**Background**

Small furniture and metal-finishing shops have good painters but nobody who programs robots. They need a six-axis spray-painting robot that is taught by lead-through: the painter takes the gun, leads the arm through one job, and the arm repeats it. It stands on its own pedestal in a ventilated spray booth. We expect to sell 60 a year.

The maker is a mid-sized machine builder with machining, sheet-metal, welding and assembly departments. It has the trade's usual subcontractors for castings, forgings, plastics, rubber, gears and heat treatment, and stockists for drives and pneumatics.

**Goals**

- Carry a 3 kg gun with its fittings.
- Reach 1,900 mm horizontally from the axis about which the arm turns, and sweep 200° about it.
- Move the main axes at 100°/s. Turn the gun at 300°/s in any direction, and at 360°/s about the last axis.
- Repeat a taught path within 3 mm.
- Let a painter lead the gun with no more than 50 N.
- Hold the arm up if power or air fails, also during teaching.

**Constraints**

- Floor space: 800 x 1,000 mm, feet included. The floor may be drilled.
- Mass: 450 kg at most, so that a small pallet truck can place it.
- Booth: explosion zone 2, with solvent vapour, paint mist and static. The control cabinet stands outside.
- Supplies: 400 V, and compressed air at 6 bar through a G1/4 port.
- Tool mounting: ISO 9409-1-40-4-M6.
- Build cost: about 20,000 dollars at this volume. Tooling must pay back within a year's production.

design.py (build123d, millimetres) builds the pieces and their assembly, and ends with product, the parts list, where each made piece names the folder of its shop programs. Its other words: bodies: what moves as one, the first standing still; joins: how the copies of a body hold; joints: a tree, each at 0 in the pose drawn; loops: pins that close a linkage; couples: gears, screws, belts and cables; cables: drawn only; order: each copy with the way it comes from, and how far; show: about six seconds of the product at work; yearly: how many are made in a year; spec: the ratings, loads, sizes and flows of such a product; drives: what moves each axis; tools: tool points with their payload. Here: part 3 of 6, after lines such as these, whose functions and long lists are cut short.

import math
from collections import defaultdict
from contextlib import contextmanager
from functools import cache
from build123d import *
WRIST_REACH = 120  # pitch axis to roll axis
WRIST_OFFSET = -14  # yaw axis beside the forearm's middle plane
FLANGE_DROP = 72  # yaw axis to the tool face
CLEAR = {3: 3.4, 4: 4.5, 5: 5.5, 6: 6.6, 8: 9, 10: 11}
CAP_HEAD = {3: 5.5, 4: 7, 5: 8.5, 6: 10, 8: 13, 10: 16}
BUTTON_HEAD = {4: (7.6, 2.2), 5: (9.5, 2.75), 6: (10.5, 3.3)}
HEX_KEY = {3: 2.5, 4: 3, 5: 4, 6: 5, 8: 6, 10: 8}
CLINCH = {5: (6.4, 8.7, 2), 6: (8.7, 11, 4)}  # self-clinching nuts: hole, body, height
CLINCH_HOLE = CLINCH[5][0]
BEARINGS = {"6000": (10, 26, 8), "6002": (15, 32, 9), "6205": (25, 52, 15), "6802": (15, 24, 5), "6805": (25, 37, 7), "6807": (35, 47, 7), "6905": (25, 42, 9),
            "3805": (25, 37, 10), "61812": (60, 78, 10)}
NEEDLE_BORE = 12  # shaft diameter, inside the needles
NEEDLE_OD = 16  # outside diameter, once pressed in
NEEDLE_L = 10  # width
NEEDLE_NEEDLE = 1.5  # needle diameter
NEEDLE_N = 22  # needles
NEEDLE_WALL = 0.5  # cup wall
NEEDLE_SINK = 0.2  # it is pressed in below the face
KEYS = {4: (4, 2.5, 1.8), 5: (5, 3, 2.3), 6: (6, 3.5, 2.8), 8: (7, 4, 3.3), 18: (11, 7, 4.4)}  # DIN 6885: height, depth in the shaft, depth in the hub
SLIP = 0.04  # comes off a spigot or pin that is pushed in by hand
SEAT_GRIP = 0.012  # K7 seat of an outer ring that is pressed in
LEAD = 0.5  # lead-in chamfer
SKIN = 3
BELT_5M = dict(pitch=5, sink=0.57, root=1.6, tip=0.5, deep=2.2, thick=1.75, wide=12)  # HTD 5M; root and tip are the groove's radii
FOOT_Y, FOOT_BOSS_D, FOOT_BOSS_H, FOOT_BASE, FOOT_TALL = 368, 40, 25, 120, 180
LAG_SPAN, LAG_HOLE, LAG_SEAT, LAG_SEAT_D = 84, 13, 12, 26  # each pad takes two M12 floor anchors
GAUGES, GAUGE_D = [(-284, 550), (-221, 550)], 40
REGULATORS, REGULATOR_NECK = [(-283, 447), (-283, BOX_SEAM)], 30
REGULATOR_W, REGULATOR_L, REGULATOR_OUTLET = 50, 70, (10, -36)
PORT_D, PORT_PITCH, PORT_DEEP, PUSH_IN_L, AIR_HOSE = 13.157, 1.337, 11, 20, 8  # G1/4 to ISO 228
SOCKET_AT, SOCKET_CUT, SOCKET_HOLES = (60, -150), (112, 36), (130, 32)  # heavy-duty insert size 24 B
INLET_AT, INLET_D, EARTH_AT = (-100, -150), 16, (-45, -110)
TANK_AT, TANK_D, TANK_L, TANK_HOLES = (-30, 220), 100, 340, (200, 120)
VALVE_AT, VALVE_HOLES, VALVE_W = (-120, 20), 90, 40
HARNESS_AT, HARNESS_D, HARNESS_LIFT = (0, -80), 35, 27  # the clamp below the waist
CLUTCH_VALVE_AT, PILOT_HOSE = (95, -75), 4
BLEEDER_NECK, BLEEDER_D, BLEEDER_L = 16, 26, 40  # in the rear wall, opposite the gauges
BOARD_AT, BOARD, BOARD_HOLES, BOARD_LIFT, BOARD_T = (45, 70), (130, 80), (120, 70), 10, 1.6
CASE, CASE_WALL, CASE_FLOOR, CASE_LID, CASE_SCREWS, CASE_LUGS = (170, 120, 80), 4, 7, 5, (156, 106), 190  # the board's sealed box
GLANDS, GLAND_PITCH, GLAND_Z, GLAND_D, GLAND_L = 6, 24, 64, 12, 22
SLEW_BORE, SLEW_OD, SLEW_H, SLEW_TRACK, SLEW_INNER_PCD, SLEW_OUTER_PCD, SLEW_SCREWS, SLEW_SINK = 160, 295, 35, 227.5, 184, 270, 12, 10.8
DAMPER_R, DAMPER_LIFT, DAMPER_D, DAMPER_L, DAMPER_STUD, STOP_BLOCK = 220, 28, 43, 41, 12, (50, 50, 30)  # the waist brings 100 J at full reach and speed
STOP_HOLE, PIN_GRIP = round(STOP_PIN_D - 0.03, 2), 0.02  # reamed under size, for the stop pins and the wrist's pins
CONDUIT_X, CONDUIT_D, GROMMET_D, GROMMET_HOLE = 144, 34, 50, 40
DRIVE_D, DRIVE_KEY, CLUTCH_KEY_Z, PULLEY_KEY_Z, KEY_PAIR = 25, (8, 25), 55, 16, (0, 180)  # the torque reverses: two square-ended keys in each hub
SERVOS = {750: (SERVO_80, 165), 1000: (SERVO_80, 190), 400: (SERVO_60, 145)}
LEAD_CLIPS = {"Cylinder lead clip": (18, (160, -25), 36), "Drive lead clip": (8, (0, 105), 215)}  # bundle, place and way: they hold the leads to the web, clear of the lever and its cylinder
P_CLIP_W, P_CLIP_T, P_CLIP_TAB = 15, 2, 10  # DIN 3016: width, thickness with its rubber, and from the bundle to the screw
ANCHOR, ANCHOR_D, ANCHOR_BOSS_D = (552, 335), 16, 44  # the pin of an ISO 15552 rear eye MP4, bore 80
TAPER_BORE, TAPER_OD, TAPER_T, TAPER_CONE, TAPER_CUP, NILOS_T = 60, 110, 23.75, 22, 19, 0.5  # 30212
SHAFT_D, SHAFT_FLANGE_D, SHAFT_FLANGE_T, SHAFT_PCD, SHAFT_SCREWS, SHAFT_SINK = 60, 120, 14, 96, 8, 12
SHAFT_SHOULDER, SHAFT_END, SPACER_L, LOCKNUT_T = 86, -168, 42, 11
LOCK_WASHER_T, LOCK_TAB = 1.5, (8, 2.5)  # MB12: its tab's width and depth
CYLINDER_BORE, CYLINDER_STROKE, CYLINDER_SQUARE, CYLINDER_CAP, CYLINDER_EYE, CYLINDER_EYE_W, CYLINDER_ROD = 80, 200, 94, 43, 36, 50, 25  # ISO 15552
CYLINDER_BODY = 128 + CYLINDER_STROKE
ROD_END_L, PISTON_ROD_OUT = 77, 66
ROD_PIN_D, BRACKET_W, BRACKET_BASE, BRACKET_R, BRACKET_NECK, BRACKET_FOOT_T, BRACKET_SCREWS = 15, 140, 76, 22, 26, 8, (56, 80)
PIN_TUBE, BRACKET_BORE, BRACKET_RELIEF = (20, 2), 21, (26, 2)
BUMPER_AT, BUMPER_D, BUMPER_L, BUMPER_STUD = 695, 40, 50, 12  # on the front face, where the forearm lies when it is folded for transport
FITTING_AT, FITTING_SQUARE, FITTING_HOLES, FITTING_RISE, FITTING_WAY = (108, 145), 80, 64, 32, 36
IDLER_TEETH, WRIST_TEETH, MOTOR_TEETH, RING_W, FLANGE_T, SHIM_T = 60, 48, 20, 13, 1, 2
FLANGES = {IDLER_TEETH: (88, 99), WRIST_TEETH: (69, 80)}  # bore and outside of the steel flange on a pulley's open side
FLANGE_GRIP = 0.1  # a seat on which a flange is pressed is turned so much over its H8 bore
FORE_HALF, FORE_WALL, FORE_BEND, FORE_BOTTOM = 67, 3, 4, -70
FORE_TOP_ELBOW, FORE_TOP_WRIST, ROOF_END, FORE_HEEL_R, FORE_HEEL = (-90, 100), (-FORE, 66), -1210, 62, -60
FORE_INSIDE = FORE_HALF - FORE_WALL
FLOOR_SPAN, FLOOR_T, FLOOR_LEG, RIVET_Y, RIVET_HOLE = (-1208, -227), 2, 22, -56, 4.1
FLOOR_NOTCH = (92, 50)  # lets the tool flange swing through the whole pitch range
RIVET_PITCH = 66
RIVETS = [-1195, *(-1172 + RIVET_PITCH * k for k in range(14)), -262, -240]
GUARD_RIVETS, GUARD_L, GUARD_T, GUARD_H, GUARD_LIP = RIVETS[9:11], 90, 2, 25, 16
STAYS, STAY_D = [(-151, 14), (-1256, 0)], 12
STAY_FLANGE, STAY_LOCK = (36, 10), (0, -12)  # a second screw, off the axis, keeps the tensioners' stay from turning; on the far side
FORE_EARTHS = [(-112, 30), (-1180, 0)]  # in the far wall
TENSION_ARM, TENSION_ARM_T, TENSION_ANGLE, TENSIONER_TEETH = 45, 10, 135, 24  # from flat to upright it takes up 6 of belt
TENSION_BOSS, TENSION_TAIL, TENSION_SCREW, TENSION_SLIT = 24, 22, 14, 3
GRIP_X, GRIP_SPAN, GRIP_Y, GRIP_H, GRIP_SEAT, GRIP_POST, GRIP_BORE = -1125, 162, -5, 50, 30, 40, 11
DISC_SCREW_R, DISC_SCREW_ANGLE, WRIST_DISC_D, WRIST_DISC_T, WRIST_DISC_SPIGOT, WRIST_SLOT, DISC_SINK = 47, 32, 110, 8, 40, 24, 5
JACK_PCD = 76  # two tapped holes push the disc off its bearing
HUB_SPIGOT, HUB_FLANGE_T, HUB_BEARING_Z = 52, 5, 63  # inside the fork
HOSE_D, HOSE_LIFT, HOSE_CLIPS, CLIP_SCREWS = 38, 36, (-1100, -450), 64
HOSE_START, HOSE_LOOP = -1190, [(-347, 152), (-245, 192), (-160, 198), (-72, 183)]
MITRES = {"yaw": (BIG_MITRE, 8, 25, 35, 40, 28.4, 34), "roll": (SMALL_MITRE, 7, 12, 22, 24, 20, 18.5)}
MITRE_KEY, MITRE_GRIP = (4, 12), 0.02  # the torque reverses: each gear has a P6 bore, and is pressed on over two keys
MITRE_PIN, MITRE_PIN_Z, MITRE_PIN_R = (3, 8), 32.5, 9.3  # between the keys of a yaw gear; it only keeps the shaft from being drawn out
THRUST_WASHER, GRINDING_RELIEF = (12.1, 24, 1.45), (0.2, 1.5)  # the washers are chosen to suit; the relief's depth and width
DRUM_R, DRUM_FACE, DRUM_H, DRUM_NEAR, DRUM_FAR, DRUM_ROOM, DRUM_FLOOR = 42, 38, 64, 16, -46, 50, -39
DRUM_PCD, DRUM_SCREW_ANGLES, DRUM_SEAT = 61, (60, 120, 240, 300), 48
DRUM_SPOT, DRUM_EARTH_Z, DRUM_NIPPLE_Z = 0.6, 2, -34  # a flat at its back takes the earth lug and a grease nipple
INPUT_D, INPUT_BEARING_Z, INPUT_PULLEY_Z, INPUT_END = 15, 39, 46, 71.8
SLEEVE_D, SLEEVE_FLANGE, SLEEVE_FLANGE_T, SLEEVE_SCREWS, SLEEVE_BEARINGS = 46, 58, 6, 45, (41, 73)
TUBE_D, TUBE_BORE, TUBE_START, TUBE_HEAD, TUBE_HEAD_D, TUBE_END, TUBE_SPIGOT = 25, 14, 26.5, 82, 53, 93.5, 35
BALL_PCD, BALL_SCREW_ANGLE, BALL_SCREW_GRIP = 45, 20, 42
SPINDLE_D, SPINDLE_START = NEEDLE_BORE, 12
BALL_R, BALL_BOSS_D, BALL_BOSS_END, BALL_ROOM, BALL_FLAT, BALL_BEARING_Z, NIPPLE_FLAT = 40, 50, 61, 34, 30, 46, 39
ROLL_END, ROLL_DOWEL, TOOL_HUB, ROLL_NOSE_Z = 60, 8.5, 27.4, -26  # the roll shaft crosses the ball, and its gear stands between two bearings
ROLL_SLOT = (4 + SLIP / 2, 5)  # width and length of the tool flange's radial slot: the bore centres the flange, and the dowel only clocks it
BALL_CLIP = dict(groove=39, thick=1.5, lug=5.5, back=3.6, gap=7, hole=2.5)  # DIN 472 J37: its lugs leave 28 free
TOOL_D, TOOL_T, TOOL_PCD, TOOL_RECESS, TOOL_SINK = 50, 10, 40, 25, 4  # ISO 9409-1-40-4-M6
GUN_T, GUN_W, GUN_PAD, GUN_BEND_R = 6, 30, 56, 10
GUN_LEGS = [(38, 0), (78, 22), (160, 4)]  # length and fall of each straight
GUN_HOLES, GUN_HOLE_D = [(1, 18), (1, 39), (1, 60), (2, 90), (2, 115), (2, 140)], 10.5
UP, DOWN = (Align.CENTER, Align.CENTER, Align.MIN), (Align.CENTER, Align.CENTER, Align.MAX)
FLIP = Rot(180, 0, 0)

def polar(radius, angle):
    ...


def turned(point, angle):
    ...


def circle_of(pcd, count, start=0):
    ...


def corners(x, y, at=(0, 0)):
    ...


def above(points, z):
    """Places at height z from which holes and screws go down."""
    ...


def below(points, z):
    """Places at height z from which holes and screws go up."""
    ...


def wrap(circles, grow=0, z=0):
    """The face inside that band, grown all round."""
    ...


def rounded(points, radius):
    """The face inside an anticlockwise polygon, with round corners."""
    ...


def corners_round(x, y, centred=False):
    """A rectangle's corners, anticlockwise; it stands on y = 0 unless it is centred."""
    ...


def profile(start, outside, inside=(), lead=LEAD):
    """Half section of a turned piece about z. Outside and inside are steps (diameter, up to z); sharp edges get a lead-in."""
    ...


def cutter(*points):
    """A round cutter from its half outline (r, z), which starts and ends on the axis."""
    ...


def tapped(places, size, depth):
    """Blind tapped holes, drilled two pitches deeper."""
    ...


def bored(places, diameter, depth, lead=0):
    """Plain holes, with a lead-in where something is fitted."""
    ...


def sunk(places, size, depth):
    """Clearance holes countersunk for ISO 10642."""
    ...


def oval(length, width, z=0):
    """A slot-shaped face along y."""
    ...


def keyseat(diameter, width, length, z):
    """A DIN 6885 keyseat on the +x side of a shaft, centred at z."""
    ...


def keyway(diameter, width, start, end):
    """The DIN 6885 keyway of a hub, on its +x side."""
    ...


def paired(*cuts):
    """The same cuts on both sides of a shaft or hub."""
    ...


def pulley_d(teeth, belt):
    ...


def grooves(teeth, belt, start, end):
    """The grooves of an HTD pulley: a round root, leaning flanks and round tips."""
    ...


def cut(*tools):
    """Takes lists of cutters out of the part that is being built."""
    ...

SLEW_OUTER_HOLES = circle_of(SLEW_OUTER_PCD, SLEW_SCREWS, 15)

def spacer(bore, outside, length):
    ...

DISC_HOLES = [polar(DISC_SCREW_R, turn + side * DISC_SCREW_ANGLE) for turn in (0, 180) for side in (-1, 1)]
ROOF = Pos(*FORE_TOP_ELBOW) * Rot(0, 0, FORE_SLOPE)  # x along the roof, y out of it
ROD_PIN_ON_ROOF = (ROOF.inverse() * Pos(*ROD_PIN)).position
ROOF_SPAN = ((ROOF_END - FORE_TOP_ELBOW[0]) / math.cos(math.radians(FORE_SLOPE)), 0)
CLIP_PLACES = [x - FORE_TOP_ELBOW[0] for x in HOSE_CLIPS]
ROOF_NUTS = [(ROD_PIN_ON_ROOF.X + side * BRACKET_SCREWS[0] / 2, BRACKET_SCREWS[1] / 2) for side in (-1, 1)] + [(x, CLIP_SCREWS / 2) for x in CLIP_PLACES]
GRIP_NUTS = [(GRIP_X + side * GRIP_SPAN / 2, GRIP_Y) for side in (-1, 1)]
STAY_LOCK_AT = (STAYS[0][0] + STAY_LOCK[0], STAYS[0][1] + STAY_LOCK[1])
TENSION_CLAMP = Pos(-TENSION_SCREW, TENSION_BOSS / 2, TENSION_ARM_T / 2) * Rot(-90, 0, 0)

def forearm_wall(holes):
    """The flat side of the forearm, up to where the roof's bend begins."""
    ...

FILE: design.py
def angle_section(wall, bend, high, wide):
    """A bent corner: its outside corner at the origin, one leg down -x and one along -y."""
    with BuildSketch() as section:
        RectangleRounded(4 * high, 4 * wide, bend + wall, align=Align.MAX)
        with Locations((-wall, -wall)):
            RectangleRounded(4 * high, 4 * wide, bend, align=Align.MAX, mode=Mode.SUBTRACT)
        Rectangle(high, wide, align=Align.MAX, mode=Mode.INTERSECT)
    return section.sketch


def forearm_half(*holes):
    """One side and half of the roof; the two are welded along the top."""
    with BuildPart() as half:
        extrude(Pos(0, 0, FORE_INSIDE) * forearm_wall(holes), FORE_WALL, dir=(0, 0, 1))
        roof = Plane.YZ * Pos(0, FORE_HALF) * angle_section(FORE_WALL, FORE_BEND, FORE_BEND + FORE_WALL, FORE_HALF)
        add(ROOF * Solid.extrude(roof.face(), (ROOF_SPAN[0], 0, 0)))
        cut(bored([ROOF * Pos(x, 0, z) * Rot(-90, 0, 0) for x, z in ROOF_NUTS], CLINCH_HOLE, FORE_WALL))
    return half.part


@cache
def make_near_forearm_half():
    return forearm_half((GRIP_NUTS, CLINCH_HOLE))


@cache
def make_far_forearm_half():
    return mirror(forearm_half(([STAY_LOCK_AT], CLEAR[5]), (FORE_EARTHS, CLEAR[6])), Plane.XY)


@cache
def make_forearm_floor():
    with BuildPart() as floor:
        leg = Plane((FLOOR_SPAN[0], FORE_BOTTOM, FORE_INSIDE), (0, -1, 0), (-1, 0, 0)) * angle_section(FLOOR_T, FLOOR_T, FLOOR_LEG, FORE_INSIDE)
        extrude(leg, FLOOR_SPAN[1] - FLOOR_SPAN[0], dir=(1, 0, 0))
        cut(bored(above([(x, RIVET_Y) for x in RIVETS], FORE_INSIDE), RIVET_HOLE, FLOOR_T))
        mirror(about=Plane.XY)
        with BuildSketch(Plane.XZ.offset(-FORE_BOTTOM)):
            with Locations((FLOOR_SPAN[0], 0)):
                RectangleRounded(2 * FLOOR_NOTCH[1], FLOOR_NOTCH[0], 15)
        extrude(amount=-FLOOR_T, mode=Mode.SUBTRACT)
    return floor.part


@cache
def make_edge_guard():  # where the rod's rung would touch
    with BuildPart() as guard:
        leg = Plane((-GUARD_L / 2, FORE_BOTTOM - GUARD_T - GUARD_T, GUARD_T), (0, -1, 0), (-1, 0, 0)) * angle_section(GUARD_T, GUARD_T, GUARD_H + GUARD_T, GUARD_LIP)
        extrude(leg, GUARD_L, dir=(1, 0, 0))
        cut(bored(above([(side * RIVET_PITCH / 2, RIVET_Y) for side in (-1, 1)], GUARD_T), RIVET_HOLE, GUARD_T))
    return guard.part


@cache
def make_stay():
    with BuildPart() as stay:
        revolve(profile(-FORE_INSIDE, [(STAY_D - SLIP, FORE_INSIDE)]), Axis.Z)
        cut(tapped(above([(0, 0)], FORE_INSIDE) + below([(0, 0)], -FORE_INSIDE), 5, 12))
    return stay.part


@cache
def make_tension_stay():
    with BuildPart() as stay:
        revolve(profile(-FORE_INSIDE, [(STAY_FLANGE[0], STAY_FLANGE[1] - FORE_INSIDE), (STAY_D - SLIP, FORE_INSIDE)]), Axis.Z)
        cut(tapped(above([(0, 0)], FORE_INSIDE) + below([(0, 0)], -FORE_INSIDE), 5, 12), bored(below([STAY_LOCK], -FORE_INSIDE), 5, STAY_FLANGE[1]))
    return stay.part


def tension_arm_face():
    return wrap([(0, 0, TENSION_BOSS / 2), (TENSION_ARM, 0, 8)]) + Pos(-TENSION_TAIL / 2, 0) * Face.make_rect(TENSION_TAIL, TENSION_BOSS)


@cache
def make_tension_arm():  # its slit hub is clamped on the stay
    with BuildPart() as arm:
        extrude(tension_arm_face(), TENSION_ARM_T, dir=(0, 0, 1))
        cut(bored(above([(0, 0)], TENSION_ARM_T), STAY_D, TENSION_ARM_T, LEAD), bored(above([(TENSION_ARM, 0)], TENSION_ARM_T), 6, TENSION_ARM_T))
        cut(bored([TENSION_CLAMP], CLEAR[5], TENSION_BOSS / 2), bored([TENSION_CLAMP], 5, TENSION_BOSS))
        Box(TENSION_TAIL, TENSION_SLIT, TENSION_ARM_T, align=(Align.MAX, Align.CENTER, Align.MIN), mode=Mode.SUBTRACT)
    return arm.part

@cache
def make_rod_bracket():
    _, seat, wide = BEARINGS["6002"]
    sole = -ROD_PIN_ON_ROOF.Y
    with BuildPart() as bracket:
        with BuildSketch() as side:
            with Locations((0, sole)):
                Rectangle(BRACKET_BASE, BRACKET_FOOT_T, align=(Align.CENTER, Align.MIN))
                Rectangle(BRACKET_NECK, -sole, align=(Align.CENTER, Align.MIN))
            Circle(BRACKET_R)
            fillet([v for v in side.vertices() if abs(abs(v.X) - BRACKET_NECK / 2) < 0.1], 8.5)
        extrude(amount=BRACKET_W / 2, both=True)
        ends = above([(0, 0)], BRACKET_W / 2) + below([(0, 0)], -BRACKET_W / 2)
        cut(bored(ends, seat, wide, LEAD), bored(ends, BRACKET_RELIEF[0], wide + BRACKET_RELIEF[1]), bored(ends[:1], BRACKET_BORE, BRACKET_W))
        cut(bored([Pos(x, sole + BRACKET_FOOT_T, z) * Rot(-90, 0, 0) for x, z in corners(*BRACKET_SCREWS)], CLEAR[5], BRACKET_FOOT_T))
    return bracket.part


# ================================================================ wrist
DRUM_SCREWS, DRUM_DOWEL = [polar(DRUM_PCD / 2, angle) for angle in DRUM_SCREW_ANGLES], polar(DRUM_PCD / 2, 0)
DRUM_OUTLINE = [(0, 0, DRUM_R), (3 - DRUM_FACE, DRUM_H / 2 - 3, 3), (3 - DRUM_FACE, 3 - DRUM_H / 2, 3)]
NECK = Pos(0, 0, WRIST_OFFSET) * Rot(0, -90, 0)  # z along the yaw axis, from the pitch axis
DRUM_EARTH, DRUM_NIPPLE = [Pos(DRUM_R - DRUM_SPOT, 0, z) * Rot(0, 90, 0) for z in (DRUM_EARTH_Z, DRUM_NIPPLE_Z)]
LID_TOP = DRUM_NEAR + RING_W + 2 * FLANGE_T  # the face of the pitch pulley under its screws
LID_BEARINGS = {"6807": DRUM_NEAR, "6002": INPUT_PULLEY_Z - SHIM_T - BEARINGS["6002"][2]}


@cache
def make_wrist_disc():
    _, seat, wide = BEARINGS["6002"]
    start = HUB_BEARING_Z - FORE_HALF
    with BuildPart() as disc:
        revolve(profile(start, [(WRIST_DISC_SPIGOT - 0.2, 0), (WRIST_DISC_D, WRIST_DISC_T)], [(seat, start + wide), (seat - 4, WRIST_DISC_T)]), Axis.Z)
        cut(bored(above(DISC_HOLES, WRIST_DISC_T), CLEAR[5], WRIST_DISC_T), bored(above(DISC_HOLES, WRIST_DISC_T), 10, DISC_SINK), bored(above(circle_of(JACK_PCD, 2), WRIST_DISC_T), 4, WRIST_DISC_T))
    return disc.part


@cache
def make_drum():  # the pitch housing; the lips of its floor and of its lid lie outside their bearings and hold it both ways
    _, seat, wide = BEARINGS["6802"]
    with BuildPart() as drum:
        extrude(wrap(DRUM_OUTLINE, z=DRUM_FAR), DRUM_NEAR - DRUM_FAR, dir=(0, 0, 1))
        cut(bored(above([(0, 0)], DRUM_NEAR), DRUM_ROOM, DRUM_NEAR - DRUM_FLOOR, LEAD), bored(above([(0, 0)], DRUM_FLOOR), seat, wide, LEAD), bored(above([(0, 0)], DRUM_FLOOR), seat - 3, 10))
        cut(tapped(above(DRUM_SCREWS, DRUM_NEAR), 4, 12), bored(above([DRUM_DOWEL], DRUM_NEAR), 4, 8))
        face = NECK * Pos(0, 0, DRUM_FACE)
        cut(bored([face], DRUM_SEAT, DRUM_FACE - 6, LEAD), tapped([face * p for p in above(corners(SLEEVE_SCREWS, SLEEVE_SCREWS), 0)], 4, 8))
        split(bisect_by=Plane.YZ.offset(DRUM_R - DRUM_SPOT), keep=Keep.BOTTOM)
        cut(tapped([DRUM_EARTH], 6, 12), bored([DRUM_NIPPLE], 6, DRUM_R / 2))
    return drum.part


@cache
def make_pitch_pulley():  # also the drum's lid; its two bearings make the yaw input shaft a stiff trunnion, in which the roll input shaft's nose runs
    (large, large_end), (small, small_end) = [(BEARINGS[code][1], z + BEARINGS[code][2]) for code, z in LID_BEARINGS.items()]
    size, start, end = pulley_d(WRIST_TEETH, BELT_5M), DRUM_NEAR + FLANGE_T, LID_TOP - FLANGE_T
    with BuildPart() as pulley:
        revolve(profile(DRUM_NEAR - 3, [(DRUM_ROOM - SLIP / 2, DRUM_NEAR), (FLANGES[WRIST_TEETH][0], start), (size, end), (size + 4, LID_TOP), (DRUM_ROOM, INPUT_PULLEY_Z)],
                        [(large - SEAT_GRIP, large_end), (large - 5, end - 2), (small - SEAT_GRIP, small_end), (small - 5, INPUT_PULLEY_Z)], lead=0.3), Axis.Z)
        cut(grooves(WRIST_TEETH, BELT_5M, start, end), bored(above(DRUM_SCREWS, LID_TOP), CLEAR[4], LID_TOP - DRUM_NEAR), bored(above([DRUM_DOWEL], LID_TOP), 4, LID_TOP - DRUM_NEAR))
    return pulley.part


@cache
def make_input_shim():
    return spacer(INPUT_D + 0.1, 17.8, SHIM_T)


@cache
def make_roll_shim():
    return spacer(BEARINGS["3805"][0] + 0.1, 28.6, SHIM_T)


INPUT_RING_Z = INPUT_PULLEY_Z + 0.5 + FLANGE_T


@cache
def make_input_pulley():  # its keyway runs out through both lands
    start, size = INPUT_RING_Z, pulley_d(WRIST_TEETH, BELT_5M)
    with BuildPart() as pulley:
        revolve(profile(INPUT_PULLEY_Z, [(17.8, start - FLANGE_T), (size + 4, start), (size, start + RING_W), (FLANGES[WRIST_TEETH][0] + FLANGE_GRIP, start + RING_W + FLANGE_T), (19, HUB_BEARING_Z)],
                        [(INPUT_D, HUB_BEARING_Z)], lead=0.3), Axis.Z)
        cut(grooves(WRIST_TEETH, BELT_5M, start, start + RING_W), keyway(INPUT_D, 5, INPUT_PULLEY_Z, HUB_BEARING_Z))
    return pulley.part


INPUT_KEY = (14, INPUT_PULLEY_Z + 8.5)  # length, place


MITRE_PIN_WAY = Rot(0, 0, 90) * Pos(MITRE_PIN_R, 0, MITRE_PIN_Z) * Rot(0, 90, 0)  # the pin's foot, from the apex; z points outward


def mitre_seat(kind, apex=Pos(), run_out=0):
    """The cuts under a mitre gear: two keyseats, which may run out toward the apex, and for a yaw gear its pin's hole."""
    (_, _, bore, *_, z), (width, length) = MITRES[kind], MITRE_KEY
    pin = bored([MITRE_PIN_WAY * Pos(0, 0, MITRE_PIN[1])], *MITRE_PIN) if kind == "yaw" else []
    return [apex * tool for tool in paired(keyseat(bore, width, length + run_out, z - run_out / 2)) + pin]


def input_end():
    """The cuts at the pulley's end of both input shafts."""
    return [keyseat(INPUT_D, 5, *INPUT_KEY), *tapped(above([(0, 0)], INPUT_END), 6, 9)]


@cache
def make_yaw_input_shaft():  # z from the forearm's middle plane
    _, _, bore, _, end, *_ = MITRES["yaw"]
    start = WRIST_OFFSET + TUBE_START
    with BuildPart() as shaft:
        revolve(profile(start, [(bore, WRIST_OFFSET + end + 1), (20, LID_BEARINGS["6002"] - SHIM_T), (INPUT_D, INPUT_END)], lead=0.3), Axis.Z)
        cut(bored(below([(0, 0)], start), NEEDLE_OD - SEAT_GRIP, NEEDLE_L + NEEDLE_SINK, 0.3), bored(below([(0, 0)], start), TUBE_BORE, NEEDLE_L + 2), input_end())
        cut(mitre_seat("yaw", Pos(0, 0, WRIST_OFFSET)))
    return shaft.part


ROLL_INPUT_NOSE = (-WRIST_OFFSET - TUBE_START - NEEDLE_L - 0.5, -WRIST_OFFSET - SPINDLE_START)  # from and to


@cache
def make_roll_input_shaft():  # comes from the far side and crosses the drum; its nose, case-hardened and ground, runs on needles in the yaw input shaft
    (start, end), (deep, wide) = ROLL_INPUT_NOSE, GRINDING_RELIEF
    with BuildPart() as shaft:
        revolve(profile(start, [(SPINDLE_D, end - wide), (SPINDLE_D - 2 * deep, end), (14, INPUT_BEARING_Z - 8), (17.8, INPUT_BEARING_Z - SHIM_T), (INPUT_D, INPUT_END)], lead=0.3), Axis.Z)
        cut(mitre_seat("roll", Pos(0, 0, -WRIST_OFFSET) * FLIP), input_end())
    return shaft.part


@cache
def make_neck_sleeve():
    _, seat, wide = BEARINGS["6805"]
    first, second = SLEEVE_BEARINGS
    with BuildPart() as sleeve:
        revolve(profile(DRUM_FACE - 3, [(DRUM_SEAT - SLIP / 2, DRUM_FACE), (76, DRUM_FACE + SLEEVE_FLANGE_T), (SLEEVE_D, second + wide)], [(seat, first + wide), (seat - 4, second), (seat, second + wide)]), Axis.Z)
        Box(SLEEVE_FLANGE, SLEEVE_FLANGE, 200, mode=Mode.INTERSECT)
        cut(bored(above(corners(SLEEVE_SCREWS, SLEEVE_SCREWS), DRUM_FACE + SLEEVE_FLANGE_T), CLEAR[4], SLEEVE_FLANGE_T))
    return sleeve.part


BALL_FACE = WRIST_REACH - BALL_FLAT  # along the neck
BALL_SCREWS, BALL_DOWEL = [polar(BALL_PCD / 2, turn + side * BALL_SCREW_ANGLE) for turn in (0, 180) for side in (-1, 1)], (0, -BALL_PCD / 2)


@cache
def make_yaw_tube():  # the ball is screwed to its flange
    seat, wide, land = NEEDLE_OD - SEAT_GRIP, NEEDLE_L + NEEDLE_SINK, MITRES["yaw"][5]
    with BuildPart() as tube:
        revolve(profile(TUBE_START, [(TUBE_D, TUBE_HEAD - 2), (land, TUBE_HEAD), (TUBE_HEAD_D, BALL_FACE), (TUBE_SPIGOT - SLIP, TUBE_END)],
                        [(seat, TUBE_START + wide), (TUBE_BORE, TUBE_END - wide), (seat, TUBE_END)]), Axis.Z)
        cut(mitre_seat("yaw"))
        cut(bored(above(BALL_SCREWS, BALL_FACE), 4, BALL_FACE - TUBE_HEAD), bored(above([BALL_DOWEL], BALL_FACE), 3 - PIN_GRIP, 6))
    return tube.part


@cache
def make_roll_spindle():  # case-hardened and ground: it runs on needles in the yaw tube
    with BuildPart() as spindle:
        revolve(profile(SPINDLE_START, [(SPINDLE_D, WRIST_REACH - SPINDLE_START)], lead=0.3), Axis.Z)
        cut(*[mitre_seat("roll", apex, MITRE_KEY[0]) for apex in (Pos(), Pos(0, 0, WRIST_REACH) * FLIP)])
    return spindle.part


BALL_CLIP_Z = BALL_BEARING_Z + BEARINGS["3805"][2]


@cache
def make_ball():  # the yaw housing; z toward the tool, x toward the pitch axis
    seat, (_, nose_seat, nose_wide) = BEARINGS["3805"][1], BEARINGS["6000"]
    with BuildPart() as ball:
        with BuildSketch(Plane.XZ) as half:
            Circle(BALL_R)
            Rectangle(BALL_BOSS_D, BALL_BOSS_END, align=(Align.CENTER, Align.MIN))
            split(bisect_by=Plane.YZ)
            fillet([v for v in half.vertices() if abs(v.X - BALL_BOSS_D / 2) < 0.1 and v.Y < BALL_R], 4)
        revolve(axis=Axis.Z)
        mouth = above([(0, 0)], BALL_BOSS_END)
        cut(bored(mouth, seat, BALL_BOSS_END - BALL_BEARING_Z, LEAD), bored(mouth, BALL_ROOM, BALL_BOSS_END - ROLL_NOSE_Z - nose_wide))
        cut(bored(mouth, nose_seat - SEAT_GRIP / 2, BALL_BOSS_END - ROLL_NOSE_Z), bored(mouth, nose_seat - 5, BALL_BOSS_END - ROLL_NOSE_Z + 1.5))  # a J7 seat
        revolve(profile(BALL_CLIP_Z, [(BALL_CLIP["groove"], BALL_CLIP_Z + BALL_CLIP["thick"] + 0.1)], lead=0), Axis.Z, mode=Mode.SUBTRACT)  # DIN 472 groove
        with Locations(((BALL_FLAT - NIPPLE_FLAT) / 2, 0)):
            Box(BALL_FLAT + NIPPLE_FLAT, 200, 200, mode=Mode.INTERSECT)
        rear, front = Pos(BALL_FLAT, 0, 0) * Rot(0, 90, 0), Pos(-NIPPLE_FLAT, 0, 0) * Rot(0, -90, 0)
        cut(bored([rear], TUBE_SPIGOT, TUBE_END - BALL_FACE + 0.5, LEAD), bored([rear], BALL_ROOM - 1, BALL_FLAT), bored([front], 6, NIPPLE_FLAT))
        neck = Location(Plane((WRIST_REACH, 0, 0), (0, 1, 0), (-1, 0, 0)))
        cut(bored([neck * at for at in below(BALL_SCREWS, BALL_FACE)], CLEAR[4], BALL_SCREW_GRIP), bored([neck * at for at in below(BALL_SCREWS, BALL_FACE + BALL_SCREW_GRIP)], 7.5, BALL_R),
            bored([neck * at for at in below([BALL_DOWEL], BALL_FACE)], 3, 6))
    return ball.part


@cache
def make_roll_shaft():
    (_, _, bore, _, end, *_), (nose, _, wide) = MITRES["roll"], BEARINGS["6000"]
    with BuildPart() as shaft:
        revolve(profile(ROLL_NOSE_Z, [(nose - SLIP / 2, ROLL_NOSE_Z + wide + 1), (bore - 0.5, SPINDLE_START), (bore, end + 1), (16, BALL_BEARING_Z - SHIM_T - 3), (28.6, BALL_BEARING_Z - SHIM_T),
                                      (BEARINGS["3805"][0], ROLL_END)], lead=0.3), Axis.Z)
        cut(mitre_seat("roll"), tapped(above([(0, 0)], ROLL_END), 6, 12), bored(above([(0, ROLL_DOWEL)], ROLL_END), 4, 7))
    return shaft.part


TOOL_HOLES, TOOL_DOWEL = circle_of(TOOL_PCD, 4, 45), polar(TOOL_PCD / 2, 0)


def roll_slot():
    width, length = ROLL_SLOT
    return Pos(0, ROLL_DOWEL) * oval(length, width, ROLL_END)


@cache
def make_tool_flange():  # ISO 9409-1-40-4-M6
    back, floor = FLANGE_DROP - TOOL_T, FLANGE_DROP - TOOL_SINK
    with BuildPart() as flange:
        revolve(profile(BALL_CLIP_Z, [(TOOL_HUB, BALL_CLIP_Z + 2), (32, back), (TOOL_D, FLANGE_DROP)], [(BEARINGS["3805"][0], ROLL_END + 0.3), (CLEAR[6], floor), (TOOL_RECESS, FLANGE_DROP)], lead=0.3), Axis.Z)
        cut(sunk(above([(0, 0)], floor), 6, 5), bored(above([*TOOL_HOLES, TOOL_DOWEL], FLANGE_DROP), 6, TOOL_T))
        extrude(roll_slot(), floor - ROLL_END, dir=(0, 0, 1), mode=Mode.SUBTRACT)
    return flange.part


def gun_legs():
    """Where each straight of the gun bracket begins, on the face toward the flange; -x runs along it."""
    at, legs = Vector(), []
    for length, fall in GUN_LEGS:
        legs.append(Pos(at) * Rot(0, fall, 0))
        at = (legs[-1] * Pos(-length, 0, 0)).position
    return legs, at


@cache
def make_gun_bracket():
    legs, tip = gun_legs()
    with BuildPart() as bracket:
        with BuildSketch(Plane.XZ) as side:
            path = [(GUN_PAD / 2 + 1, 0), *[(leg.position.X, leg.position.Z) for leg in legs[1:]], (tip.X, tip.Z)]
            outer = [(x + GUN_T * math.sin(math.radians((a + b) / 2)) / math.cos(math.radians((a - b) / 2)), z + GUN_T * math.cos(math.radians((a + b) / 2)) / math.cos(math.radians((a - b) / 2)))
                     for (x, z), (_, a), (_, b) in zip(path, GUN_LEGS[:1] + GUN_LEGS, GUN_LEGS + GUN_LEGS[-1:])]
            Polygon(*outer, *path[::-1], align=None)
            for corner, radius in ((outer[1], GUN_BEND_R), (path[1], GUN_BEND_R + GUN_T), (path[2], GUN_BEND_R), (outer[2], GUN_BEND_R + GUN_T)):
                fillet(side.vertices().sort_by_distance((*corner, 0))[0], radius)
        extrude(amount=GUN_PAD, both=True)
        with BuildSketch() as plan:
            Circle(GUN_PAD / 2)
            Rectangle(400, GUN_W, align=(Align.MAX, Align.CENTER))
        extrude(amount=100, both=True, mode=Mode.INTERSECT)
        cut(bored(above(TOOL_HOLES, GUN_T), CLEAR[6], GUN_T), bored(above([TOOL_DOWEL], GUN_T), 6, GUN_T), bored([legs[k] * Pos(-along, 0, GUN_T) for k, along in GUN_HOLES], GUN_HOLE_D, GUN_T))
    return bracket.part


# ================================================================ bought parts, drawn to their catalogue sizes
def hexagon(across, start, end):
    return Solid.extrude(Face(Wire.make_polygon([(*p, start) for p in circle_of(across / math.cos(math.radians(30)), 6)])), (0, 0, end - start))


def square(side, radius, start, end):
    return Solid.extrude(Pos(0, 0, start) * rounded(corners_round(side, side, centred=True), radius), (0, 0, end - start))


@cache
def make_ring(bore, outside, length, lead=0):
    with BuildPart() as ring:
        revolve(profile(0, [(outside, length)], [(bore, length)], lead), Axis.Z)
    return ring.part


@cache
def make_screw(standard, size, length):
    tip, key = [(size / 2, 0.1 * size - length), (0.4 * size, -length), (0, -length)], HEX_KEY[size]
    with BuildPart() as screw:
        if standard == "ISO4762":
            head, top = CAP_HEAD[size] / 2, size
            add(cutter((0, top), (head - 0.1 * size, top), (head, 0.9 * size), (head, 0), (size / 2, 0), *tip))
        elif standard == "ISO10642":
            top, key = 0, HEX_KEY[size] * 0.8
            add(cutter((0, 0), (1.12 * size, 0), (size / 2, -0.62 * size), *tip))
        elif standard == "ISO4026":
            top, key = 0, size / 2
            add(cutter((0, 0), (size / 2, 0), *tip))
        else:
            (head, top), key = BUTTON_HEAD[size], key * 0.8
            with BuildSketch(Plane.XZ):
                with BuildLine():
                    Polyline((0.2 * head, top), (0, top), *tip[::-1], (size / 2, 0), (head / 2, 0), (head / 2, 0.15 * top))
                    RadiusArc((head / 2, 0.15 * top), (0.2 * head, top), -0.6 * head)
                make_face()
            revolve(axis=Axis.Z)
        cut(hexagon(key, top - 0.4 * size, top))
    return screw.part


@cache
def make_nut(size, across, height):
    with BuildPart() as nut:
        add(hexagon(across, 0, height))
        Hole(size / 2)
    return nut.part


@cache
def make_clinch_nut(size):
    hole, body, height = CLINCH[size]
    with BuildPart() as nut:
        revolve(profile(-0.9, [(hole, 0), (body, height)], [(size, height)], lead=0), Axis.Z)
    return nut.part


@cache
def make_dowel(diameter, length):
    with BuildPart() as dowel:
        revolve(profile(0, [(diameter, length)], lead=0.4), Axis.Z)
    return dowel.part


@cache
def make_key(width, length):
    """It lies along y, on z = 0."""
    with BuildPart() as key:
        extrude(rounded(corners_round(width, length, centred=True), 0) if width >= DRIVE_KEY[0] else oval(length, width), KEYS[width][0], dir=(0, 0, 1))
    return key.part


@cache
def make_rivet(grip):
    with BuildPart() as rivet:
        add(cutter((0, 1.2), (1.2, 1.2), (1.2, 1.7), (2.8, 1.4), (4.2, 0.6), (4.2, 0), (2, 0), (2, -grip), (2.9, -grip - 0.6), (2.9, -grip - 1.6), (2.1, -grip - 3), (0, -grip - 3)))
    return rivet.part


@cache
def make_standoff(size, across, length):
    with BuildPart() as standoff:
        add(hexagon(across, 0, length))
        Cylinder(size / 2, min(size + 4, 10) - 3 * (size < 4), align=DOWN)
        cut(bored(above([(0, 0)], length), size, min(14, length - 2)))
    return standoff.part


@cache
def make_circlip(groove, free, thick):
    """An open ring from its groove's diameter to its free edge."""
    with BuildPart() as clip:
        revolve(profile(0, [(max(groove, free), thick)], [(min(groove, free), thick)], lead=0), Axis.Z, revolution_arc=330)
    return clip.part


@cache
def make_bore_circlip(groove, thick, lug, back, gap, hole):
    with BuildPart() as clip:
        with BuildSketch():
            Circle(groove / 2)
            with Locations((0, -0.2 * back)):  # the ring thins toward its lugs
                Circle(groove / 2 - 0.8 * back, mode=Mode.SUBTRACT)
            lugs = [polar((groove - lug) / 2 - 0.01, -90 + side * math.degrees(math.asin((gap + lug) / (groove - lug)))) for side in (-1, 1)]
            Rectangle(gap + lug, groove, align=(Align.CENTER, Align.MAX), mode=Mode.SUBTRACT)
            with Locations(*lugs):
                Circle(lug / 2)
                Circle(hole / 2, mode=Mode.SUBTRACT)
        extrude(amount=thick)
    return clip.part


def ring_size(code):
    bore, outside, _ = BEARINGS[code]
    return bore + 0.32 * (outside - bore)


@cache
def make_inner_ring(code):
    return make_ring(BEARINGS[code][0], ring_size(code), BEARINGS[code][2], 0.3)


@cache
def make_outer_ring(code):
    return make_ring(ring_size(code) + 0.5, *BEARINGS[code][1:], 0.3)


def make_needle_cup():
    with BuildPart() as cup:
        Cylinder(NEEDLE_OD / 2, NEEDLE_L)
        fillet(cup.edges().filter_by(GeomType.CIRCLE), 0.8 * NEEDLE_WALL)  # drawn and rolled over
        Cylinder(NEEDLE_OD / 2 - NEEDLE_WALL, NEEDLE_L - 2 * NEEDLE_WALL, mode=Mode.SUBTRACT)
        Cylinder(NEEDLE_BORE / 2 + 0.2 * NEEDLE_NEEDLE, NEEDLE_L, mode=Mode.SUBTRACT)  # the lips keep the cage in
    return Pos(0, 0, NEEDLE_L / 2) * cup.part


def make_needle_needles():
    middle, room = (NEEDLE_BORE + NEEDLE_NEEDLE) / 2, NEEDLE_L - 2 * NEEDLE_WALL
    with BuildPart() as needles:
        Cylinder(middle + 0.25 * NEEDLE_NEEDLE, room - 0.2)  # the cage
        Cylinder(middle - 0.2 * NEEDLE_NEEDLE, room, mode=Mode.SUBTRACT)
        with PolarLocations(middle, NEEDLE_N):
            Cylinder(NEEDLE_NEEDLE / 2 - 0.01, room - 0.4 * NEEDLE_NEEDLE - 0.6)
    return Pos(0, 0, NEEDLE_L / 2) * needles.part


@cache
def make_pulley_flange(teeth):
    seat, outside = FLANGES[teeth]
    return make_ring(seat, outside, FLANGE_T)


@cache
def make_taper_cup():
    with BuildPart() as cup:
        with BuildSketch(Plane.XZ):
            Polygon((TAPER_OD / 2 - 1.5, 0), (TAPER_OD / 2, 1.5), (TAPER_OD / 2, TAPER_CUP), (51, TAPER_CUP), (46, 0), align=None)
        revolve(axis=Axis.Z)
    return cup.part


@cache
def make_taper_cone():
    with BuildPart() as cone:
        with BuildSketch(Plane.XZ):
            Polygon((TAPER_BORE / 2, TAPER_T), (TAPER_BORE / 2, TAPER_T - TAPER_CONE), (46.4, TAPER_T - TAPER_CONE), (50.94, TAPER_CUP), (50.94, 21), (40, 21), (40, TAPER_T), align=None)
        revolve(axis=Axis.Z)
    return cone.part


@cache
def make_shaft_nut():
    with BuildPart() as nut:
        revolve(profile(0, [(80, LOCKNUT_T)], [(SHAFT_D, LOCKNUT_T)], lead=1), Axis.Z)
        with PolarLocations(40, 4):
            Box(6, 7, 3 * LOCKNUT_T, mode=Mode.SUBTRACT)
    return nut.part


@cache
def make_lock_washer():
    """Its inner tab lies on -y; one outer tab is bent into a slot of the nut."""
    with BuildPart() as washer:
        with BuildSketch():
            Circle(73 / 2)
            with PolarLocations(38, 17):
                Rectangle(6, 6)
            Circle(SHAFT_D / 2 + 0.1, mode=Mode.SUBTRACT)
            with Locations((0, -SHAFT_D / 2)):
                Rectangle(LOCK_TAB[0], 2 * LOCK_TAB[1])
        extrude(amount=LOCK_WASHER_T)
        with Locations((41, 0, 0)):
            Box(LOCK_WASHER_T, 6, 6, align=(Align.MAX, Align.CENTER, Align.MIN))
    return washer.part


@cache
def make_damper():
    """It stands on z = 0."""
    with BuildPart() as damper:
        with BuildSketch(Plane.XZ):
            with BuildLine():
                Polyline((0.38 * DAMPER_D, DAMPER_L), (9, DAMPER_L), (9, 8), (0, 8), (0, -DAMPER_STUD), (4, -DAMPER_STUD), (4, 0), (0.38 * DAMPER_D, 0))
                ThreePointArc((0.38 * DAMPER_D, 0), (DAMPER_D / 2, DAMPER_L / 2), (0.38 * DAMPER_D, DAMPER_L))
            make_face()
        revolve(axis=Axis.Z)
    return damper.part


@cache
def make_bumper():
    with BuildPart() as bumper:
        revolve(profile(-BUMPER_STUD, [(8, 0), (BUMPER_D, BUMPER_L)], lead=1), Axis.Z)
    return bumper.part


@cache
def make_slew_inner():
    with BuildPart() as ring:
        revolve(profile(0, [(SLEW_TRACK - 14.5, 10), (SLEW_TRACK + 6, SLEW_H - 10), (SLEW_TRACK - 14.5, SLEW_H)], [(SLEW_BORE, SLEW_H)], lead=0), Axis.Z)
        cut(bored(above(circle_of(SLEW_INNER_PCD, SLEW_SCREWS), SLEW_H), 10, SLEW_H))
    return ring.part


@cache
def make_slew_outer():
    with BuildPart() as ring:
        revolve(profile(0, [(SLEW_OD, SLEW_H)], [(SLEW_TRACK - 14, 9.95), (SLEW_TRACK + 6.1, SLEW_H - 9.95), (SLEW_TRACK - 14, SLEW_H)], lead=0), Axis.Z)
        cut(bored(above(SLEW_OUTER_HOLES, SLEW_H), 11, SLEW_H), bored(below(SLEW_OUTER_HOLES, 0), 17.5, SLEW_SINK))
    return ring.part


@cache
def make_levelling_foot():
    with BuildPart() as foot:
        add(cutter((0, 0), (FOOT_BASE / 2, 0), (FOOT_BASE / 2, 10), (FOOT_BASE / 2 - 8, 16), (20, 26), (14, 26), (14, 42), (10, 42), (10, FOOT_TALL), (0, FOOT_TALL)))
        cut(bored(below(circle_of(LAG_SPAN, 2), 0), LAG_HOLE, LAG_SEAT), bored(below(circle_of(LAG_SPAN, 2), LAG_SEAT), LAG_SEAT_D, 20))
    return foot.part


@cache
def make_gauge():
    """Its bezel lies on the wall at z = 0."""
    with BuildPart() as gauge:
        revolve(profile(-42, [(10, -28), (GAUGE_D, 0), (GAUGE_D + 4, 5)], lead=1), Axis.Z)
        cut(bored(above([(0, 0)], 5), GAUGE_D - 4, 1))
    return gauge.part


BLEEDER_MOUTHS = below([(side * BLEEDER_D / 4, 0) for side in (-1, 1)], -BLEEDER_L)  # from the cylinder, and on to the gauge


@cache
def make_bleed_valve():
    """Its shoulder lies inside the wall at z = 0; its knob takes a padlock."""
    with BuildPart() as valve:
        revolve(profile(-BLEEDER_L, [(BLEEDER_D, 0), (BLEEDER_NECK, 12), (BLEEDER_NECK - 2, 16)]), Axis.Z)
        with Locations((0, 0, 16)):
            Box(BLEEDER_NECK - 3, 4, 14, align=UP)
        cut(bored(BLEEDER_MOUTHS, PILOT_HOSE, 14), bored([Pos(0, 2, 24) * Rot(-90, 0, 0)], 6.5, 4))
    return valve.part


REGULATOR_PORTS = [Pos(0, 0, -REGULATOR_L) * FLIP, Pos(REGULATOR_W / 2, *REGULATOR_OUTLET) * Rot(0, 90, 0)]  # inlet and outlet


@cache
def make_regulator():
    """Its shoulder lies inside the wall at z = 0."""
    with BuildPart() as regulator:
        add(square(REGULATOR_W, 5, -REGULATOR_L, 0))
        revolve(profile(0, [(REGULATOR_NECK, 13), (16, 17), (24, 32)], lead=1), Axis.Z)
        cut(bored(REGULATOR_PORTS, PORT_D, PORT_DEEP))
    return regulator.part


@cache
def make_push_in_fitting():
    with BuildPart() as fitting:
        revolve(profile(-8, [(PORT_D, 0), (AIR_HOSE + 5, PUSH_IN_L)]), Axis.Z)
        add(hexagon(17, 0, 6))
        cut(bored(above([(0, 0)], PUSH_IN_L), AIR_HOSE, PUSH_IN_L + 8))
    return fitting.part


DISTRIBUTOR_MOUTHS = [Pos(0, -PUSH_IN_L - 4, z) * Rot(90, 0, 0) for z in (16, 32, 48, 64)]
TANK_PORT = Pos(-TANK_L / 2, 0, TANK_D / 2 + 8) * Rot(0, -90, 0)
VALVE_PORTS = [Pos(0, side * VALVE_W / 2, 28) * Rot(-90 * side, 0, 0) for side in (-1, 1)]  # inlet and outlet


@cache
def make_air_distributor(count, hose):
    mouths = DISTRIBUTOR_MOUTHS[:count]
    end = mouths[-1].position.Z + 10
    with BuildPart() as distributor:
        revolve(profile(-8, [(PORT_D, 0), (16, end)]), Axis.Z)
        add([hexagon(17, 0, 6), *bored(mouths, hose + 5, PUSH_IN_L + 4)])
        cut(bored(below([(0, 0)], -8), AIR_HOSE + 1, end + 4), bored(mouths, hose, PUSH_IN_L + 4))
    return distributor.part


@cache
def make_harness_clamp():
    """It stands on z = 0; the harness runs along y."""
    with BuildPart() as clamp:
        with BuildSketch(Plane.XZ):
            with Locations((0, HARNESS_LIFT)):
                Circle(HARNESS_D / 2 + 4)
                Rectangle(HARNESS_D + 32, 6)
                Circle(HARNESS_D / 2, mode=Mode.SUBTRACT)
        extrude(amount=10, both=True)
        revolve(profile(-10, [(6, 0), (12, 7)], lead=0), Axis.Z)
    return clamp.part


@cache
def make_lead_clip(name):
    """It lies on z = 0; the leads run along x."""
    radius = LEAD_CLIPS[name][0] / 2
    with BuildPart() as clip:
        with BuildSketch(Plane.YZ):
            Rectangle(radius + P_CLIP_TAB + P_CLIP_W / 2, P_CLIP_T, align=(Align.MAX, Align.MIN))
            with Locations((0, radius + P_CLIP_T)):
                Circle(radius + P_CLIP_T)
                Circle(radius, mode=Mode.SUBTRACT)
        extrude(amount=P_CLIP_W / 2, both=True)
        cut(bored(above([(0, -radius - P_CLIP_TAB)], P_CLIP_T), CLEAR[6], P_CLIP_T))
    return clip.part


LUG_HOLE, LUG_B, LUG_T, LUG_L, LUG_TUBE, LUG_INNER, LUG_BARREL = 6.4, 10, 1.7, 23, 5.5, 3.8, 8
LUG_MOUTH = Pos(LUG_L - LUG_B / 2, 0, LUG_TUBE / 2) * Rot(0, 90, 0)


@cache
def make_earth_lug():
    end = LUG_L - LUG_B / 2
    with BuildPart() as lug:
        with BuildSketch():
            Circle(LUG_B / 2)
            with Locations((LUG_B / 4, 0)):
                Rectangle(LUG_B / 2 + 0.2, LUG_B)
            Circle(LUG_HOLE / 2, mode=Mode.SUBTRACT)
        extrude(amount=LUG_T)
        with BuildSketch(Plane.YZ.offset(LUG_B / 2)):  # the flat palm opens into the tube
            with Locations((0, LUG_T / 2)):
                RectangleRounded(LUG_B, LUG_T, 0.2 * LUG_T)
        with BuildSketch(Plane.YZ.offset(end - LUG_BARREL)):
            with Locations((0, LUG_TUBE / 2)):
                RectangleRounded(LUG_TUBE, LUG_TUBE, LUG_TUBE / 2 - 0.02)
        loft()
        with BuildSketch(Plane.YZ.offset(end - LUG_BARREL)):
            with Locations((0, LUG_TUBE / 2)):
                Circle(LUG_TUBE / 2)
        extrude(amount=LUG_BARREL)
        with BuildSketch(Plane.YZ.offset(end)):
            with Locations((0, LUG_TUBE / 2)):
                Circle(LUG_INNER / 2)
        extrude(amount=-LUG_BARREL, mode=Mode.SUBTRACT)
        with Locations((end - LUG_BARREL + 1.3, 0, LUG_TUBE)):
            Cylinder(0.8, LUG_TUBE, mode=Mode.SUBTRACT)  # to see that the wire is home
    return lug.part


@cache
def make_inlet():
    with BuildPart() as inlet:
        revolve(profile(-14, [(18, 0), (INLET_D, 16), (13, 28)]), Axis.Z)
        add(hexagon(22, -6, 0))
        cut(bored(below([(0, 0)], -14), PORT_D, PORT_DEEP), bored(above([(0, 0)], 28), 8, 40))
    return inlet.part


@cache
def make_tank():
    with BuildPart() as tank:
        with Locations((0, 0, TANK_D / 2 + 8)):
            Cylinder(TANK_D / 2, TANK_L - 30, rotation=(0, 90, 0))
            fillet(tank.edges().filter_by(GeomType.CIRCLE), 30)
            Cylinder(10, TANK_L, rotation=(0, 90, 0))
        with GridLocations(TANK_HOLES[0], 0, 2, 1):
            Box(30, TANK_HOLES[1] + 20, 3, align=UP)
            Box(30, 50, 20, align=UP)
        cut(bored(above(corners(*TANK_HOLES), 3), CLEAR[6], 3), bored([TANK_PORT], PORT_D, PORT_DEEP))
    return tank.part


@cache
def make_valve_block():
    with BuildPart() as valve:
        Box(VALVE_HOLES + 16, VALVE_W, 6, align=UP)
        Box(VALVE_HOLES - 20, VALVE_W, 50, align=UP)
        Box(30, 22, 85, align=UP)
        cut(bored(above([(side * VALVE_HOLES / 2, 0) for side in (-1, 1)], 6), CLEAR[6], 6), bored(VALVE_PORTS, PORT_D, PORT_DEEP))
    return valve.part


CASE_RIM = CASE[2] - CASE_LID
GLAND_PLACES = [Pos((k - (GLANDS - 1) / 2) * GLAND_PITCH, -CASE[1] / 2, GLAND_Z) * Rot(90, 0, 0) for k in range(GLANDS)]
LID_SCREWS, BOARD_SCREWS = corners(*CASE_SCREWS), corners(*BOARD_HOLES)

@cache
def make_board_box():
    """The holes of its lugs and its lid lie outside the seal, and those of the board are blind."""
    with BuildPart() as box:
        with BuildSketch():
            RectangleRounded(*CASE[:2], 6)
        extrude(amount=CASE_RIM)
        with BuildSketch():
            SlotOverall(CASE_LUGS + 16, 16)
        extrude(amount=6)
        with BuildSketch(Plane.XY.offset(CASE_FLOOR)):
            Rectangle(CASE[0] - 2 * CASE_WALL, CASE[1] - 2 * CASE_WALL)
            with Locations(*LID_SCREWS):
                RectangleRounded(14, 14, 4, mode=Mode.SUBTRACT)
        extrude(amount=CASE_RIM, mode=Mode.SUBTRACT)
        cut(bored(GLAND_PLACES, GLAND_D, CASE_WALL), bored(above(LID_SCREWS, CASE_RIM), 4, 14), bored(above(BOARD_SCREWS, CASE_FLOOR), 3, CASE_FLOOR - 2),
            bored(above([(side * CASE_LUGS / 2, 0) for side in (-1, 1)], 6), CLEAR[6], 6))
    return box.part


@cache
def make_board_box_lid():  # its gasket lies in a groove, and is not drawn
    with BuildPart() as lid:
        with BuildSketch():
            RectangleRounded(*CASE[:2], 6)
        extrude(amount=CASE_LID)
        cut(bored(above(LID_SCREWS, CASE_LID), CLEAR[4], CASE_LID))
    return lid.part


@cache
def make_gland():
    with BuildPart() as gland:
        revolve(profile(-8, [(GLAND_D, 5.5), (16.8, GLAND_L)], [(6.2, GLAND_L)], lead=1), Axis.Z)
        add(hexagon(15, 0, 3.5))
        cut(bored(above([(0, 0)], GLAND_L), 6.2, GLAND_L))
    return gland.part


@cache
def make_socket():
    """Its flange lies on the wall at z = 0; the contacts stand through the cut-out."""
    with BuildPart() as socket:
        with BuildSketch():
            RectangleRounded(SOCKET_HOLES[0] + 12, SOCKET_HOLES[1] + 12, 4)
        extrude(amount=5)
        Box(SOCKET_CUT[0] + 6, SOCKET_CUT[1] + 7, 28, align=UP)
        Box(SOCKET_CUT[0] - 6, SOCKET_CUT[1] - 4, 20, align=DOWN)
        with Locations((0, 0, 12)):
            Box(SOCKET_CUT[0] - 2, SOCKET_CUT[1] - 1, 16, align=UP, mode=Mode.SUBTRACT)
        cut(bored(above(corners(*SOCKET_HOLES), 5), CLEAR[4], 5))
    return socket.part


@cache
def make_grommet():
    with BuildPart() as grommet:
        revolve(profile(-SKIN - 2, [(GROMMET_HOLE + 2, -SKIN), (GROMMET_HOLE, 0), (GROMMET_D, 4), (CONDUIT_D + 6, 12)], [(CONDUIT_D, 12)], lead=0), Axis.Z)
    return grommet.part


FITTING_MOUTH = Vector(-44, 0, FITTING_RISE)


@cache
def make_conduit_elbow():
    with BuildPart() as fitting:
        add(square(FITTING_SQUARE, 6, 0, 6))
        with BuildSketch(Plane.XZ) as side:
            Polygon((-30, 0), (33, 0), (30, FITTING_RISE + 24), (-30, FITTING_RISE + 24), align=None)
            fillet(side.vertices().group_by(Axis.Y)[-1].sort_by(Axis.X)[-1], 42)
        extrude(amount=25, both=True)
        fillet([e for e in fitting.edges() if abs(abs(e.center().Y) - 25) < 0.1 and e.center().Z > 8 and e.center().X > -29], 14)
        mouth = Pos(FITTING_MOUTH) * Rot(0, -90, 0)
        add(bored([mouth], CONDUIT_D + 10, 20))
        cut(bored([mouth], CONDUIT_D + 0.5, 52), bored(below([(0, 0)], 0), FITTING_WAY, FITTING_RISE + 2), bored(above(corners(FITTING_HOLES, FITTING_HOLES), 6), CLEAR[5], 6))
    return fitting.part


@cache
def make_grip():
    with BuildPart() as grip:
        with BuildLine() as bow:
            ThreePointArc((-GRIP_SPAN / 2, 0, 22), (0, 0, GRIP_H - 11), (GRIP_SPAN / 2, 0, 22))
        with BuildSketch(Plane(bow.line @ 0, z_dir=bow.line % 0)):
            Circle(11)
        sweep()
        for side in (-1, 1):
            add(Pos(side * GRIP_SPAN / 2, 0, 0) * cutter((0, 0), (12, 0), (13.5, 20), (13.5, GRIP_POST - 5), (10, GRIP_POST), (0, GRIP_POST)))
            cut(bored(above([(side * GRIP_SPAN / 2, 0)], GRIP_H), GRIP_BORE, GRIP_H - GRIP_SEAT), bored(above([(side * GRIP_SPAN / 2, 0)], GRIP_H), CLEAR[5], GRIP_H))
    return grip.part


@cache
def make_grip_cap():
    with BuildPart() as cap:
        revolve(profile(-4, [(GRIP_BORE + 0.04, 0), (GRIP_BORE + 6, 1.5)], [(GRIP_BORE - 2, 0), (0, 1.5)], lead=0.3), Axis.Z)
    return cap.part


@cache
def make_hose_clip():
    """It stands on z = 0; the hose runs along x."""
    with BuildPart() as clip:
        with BuildSketch(Plane.YZ):
            Rectangle(CLIP_SCREWS + 14, 5, align=(Align.CENTER, Align.MIN))
            Rectangle(26, HOSE_LIFT, align=(Align.CENTER, Align.MIN))
            with Locations((0, HOSE_LIFT)):
                Circle(HOSE_D / 2 + 4)
                Circle(HOSE_D / 2, mode=Mode.SUBTRACT)
        extrude(amount=9, both=True)
        cut(bored(above([(0, side * CLIP_SCREWS / 2) for side in (-1, 1)], 5), CLEAR[5], 5))
    return clip.part


@cache
def make_hose():
    start, last = [(ROOF * Pos(x, HOSE_LIFT)).position for x in (HOSE_START - FORE_TOP_ELBOW[0], CLIP_PLACES[-1] + 12)]
    along = (last - start).normalized()
    with BuildPart() as hose:
        with BuildLine():
            Line(start, last)
            Spline(last, *HOSE_LOOP, tangents=(along, polar(1, -16)))
        with BuildSketch(Plane(start, z_dir=along)):
            Circle(HOSE_D / 2)
            Circle(HOSE_D / 2 - 3, mode=Mode.SUBTRACT)
        sweep()
    return hose.part


@cache
def make_nipple():
    with BuildPart() as nipple:
        add(cutter((0, -5.5), (3, -5.5), (3, 3), (2.2, 5), (3.25, 7.5), (3.25, 8.5), (1.5, 10.5), (0, 10.5)))
        add(hexagon(7, 0, 3))
    return nipple.part


@cache
def make_ball_eye(bore, ball, wide):
    """The ball of a rod end."""
    with BuildPart() as eye:
        Sphere(ball / 2)
        Box(ball, ball, wide, mode=Mode.INTERSECT)
        cut(bored(above([(0, 0)], wide / 2) + below([(0, 0)], -wide / 2), bore, wide, 0.3))
    return eye.part


@cache
def make_rod_end():
    """M16, with its stud along y."""
    with BuildPart() as end:
        Cylinder(21, 15)
        Cylinder(8, 66, rotation=(-90, 0, 0), align=UP)
        Sphere(28.6 / 2 + 0.02, mode=Mode.SUBTRACT)
        Hole(12.3)
    return end.part


@cache
def make_piston_eye():
    """M20 x 1.5 female, with its shank along -x."""
    with BuildPart() as end:
        Cylinder(23, 18)
        add(Rot(0, -90, 0) * cutter((0, 16), (8, 16), (13.75, 30), (13.75, ROD_END_L), (0, ROD_END_L)))
        add(Rot(0, -90, 0) * Rot(0, 0, 30) * hexagon(30, ROD_END_L - 10, ROD_END_L))
        Sphere(35 / 2 + 0.02, mode=Mode.SUBTRACT)
        cut(bored([Pos(-ROD_END_L, 0, 0) * Rot(0, -90, 0)], 20, 33))
    return end.part


ALONG_X = Rot(0, 90, 0)
CYLINDER_PORT_D, BLOCKER = 16.662, (60, 24, 18)  # G3/8 to ISO 228, and the valve's body
CYLINDER_PORTS = {"crank": Pos(CYLINDER_EYE + CYLINDER_CAP / 2, CYLINDER_SQUARE / 2, 0) * Rot(-90, 0, 0),  # behind the piston: it pushes
                  "shoulder": Pos(CYLINDER_EYE + CYLINDER_BODY - CYLINDER_CAP / 2, CYLINDER_SQUARE / 2, 0) * Rot(-90, 0, 0)}  # on the rod's side: it pulls
BLOCKER_HOSE, BLOCKER_SENSE, BLOCKER_PLUG = [Pos(x, -BLOCKER[1] / 2, BLOCKER[2] / 2) * Rot(90, 0, 0) for x in (16, 0, -16)]


@cache
def make_blocking_valve():
    """It lies on the cylinder's port at z = 0."""
    with BuildPart() as valve:
        Box(*BLOCKER, align=UP)
        fillet(valve.edges().filter_by(Axis.Y).group_by(Axis.Z)[-1], 6)
        Cylinder(CYLINDER_PORT_D / 2, 9, align=DOWN)
        cut(bored([BLOCKER_HOSE], AIR_HOSE, 16), bored([BLOCKER_SENSE], PILOT_HOSE, BLOCKER[1] / 2), bored(below([(0, 0)], -9), AIR_HOSE, 9 + BLOCKER[2] / 2), bored([Pos(-2, 0, BLOCKER[2] / 2) * Rot(0, -90, 0)], 6, 18))
    return valve.part


@cache
def make_silencer():
    with BuildPart() as silencer:
        revolve(profile(-8, [(CYLINDER_PORT_D, 7)]), Axis.Z)
        add(hexagon(19, 0, 5))
    return silencer.part


@cache
def make_cylinder_barrel():
    """ISO 15552, from its rear eye along x."""
    start, end = CYLINDER_EYE, CYLINDER_EYE + CYLINDER_BODY
    with BuildPart() as barrel:
        add([ALONG_X * square(CYLINDER_SQUARE, 12, z, z + CYLINDER_CAP) for z in (start, end - CYLINDER_CAP)])
        add(ALONG_X * cutter((0, start), (CYLINDER_BORE / 2 + 3.5, start), (CYLINDER_BORE / 2 + 3.5, end), (22.5, end), (22.5, end + 30), (0, end + 30)))
        Cylinder(19, CYLINDER_EYE_W)
        Box(CYLINDER_EYE, 38, CYLINDER_EYE_W, align=(Align.MIN, Align.CENTER, Align.CENTER))
        Cylinder(ANCHOR_D / 2, CYLINDER_EYE_W, mode=Mode.SUBTRACT)
        cut(bored([Pos(end - CYLINDER_CAP, 0, 0) * ALONG_X], CYLINDER_BORE, CYLINDER_BODY - 2 * CYLINDER_CAP), bored([Pos(end + 30, 0, 0) * ALONG_X], CYLINDER_ROD + 0.05, 80))
        cut(bored(CYLINDER_PORTS.values(), CYLINDER_PORT_D, PORT_DEEP))
    return barrel.part


@cache
def make_cylinder_piston():
    """Where it stands in the barrel when shut."""
    start, shoulder = CYLINDER_EYE + CYLINDER_CAP, CYLINDER_EYE + CYLINDER_BODY + PISTON_ROD_OUT
    thick = CYLINDER_BODY - 2 * CYLINDER_CAP - CYLINDER_STROKE
    with BuildPart() as piston:
        revolve(ALONG_X * profile(start, [(CYLINDER_BORE - 0.1, start + thick), (CYLINDER_ROD, shoulder), (20, shoulder + 40)], lead=0), Axis.X)
    return piston.part


def servo_plug(watts):
    """The mouth of the servo's one plug, for power, brake and feedback; it looks toward the shaft."""
    (side, *_), length = SERVOS[watts]
    return Vector(side / 2 + 10, 0, 45 - length)


@cache
def make_servo_case(watts):
    (side, pilot, circle, screw, shaft, _), length = SERVOS[watts]
    holes = circle_of(circle, 4, 45)
    with BuildPart() as case:
        add(square(side, side / 10, -length, 0))
        Cylinder(pilot / 2, 3, align=UP)
        cut(bored(above(holes, 0), CLEAR[screw], 10), [Pos(*turned((circle / 2 + 6, 0), 45 + 90 * k)) * Rot(0, 0, 45 + 90 * k) * square(screw + 19, 5, -length, -10) for k in range(4)])
        with Locations(servo_plug(watts)):
            Cylinder(8, 30, align=DOWN)
            with Locations((-5, 0, -14)):
                Box(12, 20, 20, align=DOWN)
        cut(bored(above([(0, 0)], 3), shaft + 0.1, 20), bored(above([(0, 0)], -15), side / 2 + 0.2, length / 2 + 0.2))
    return case.part
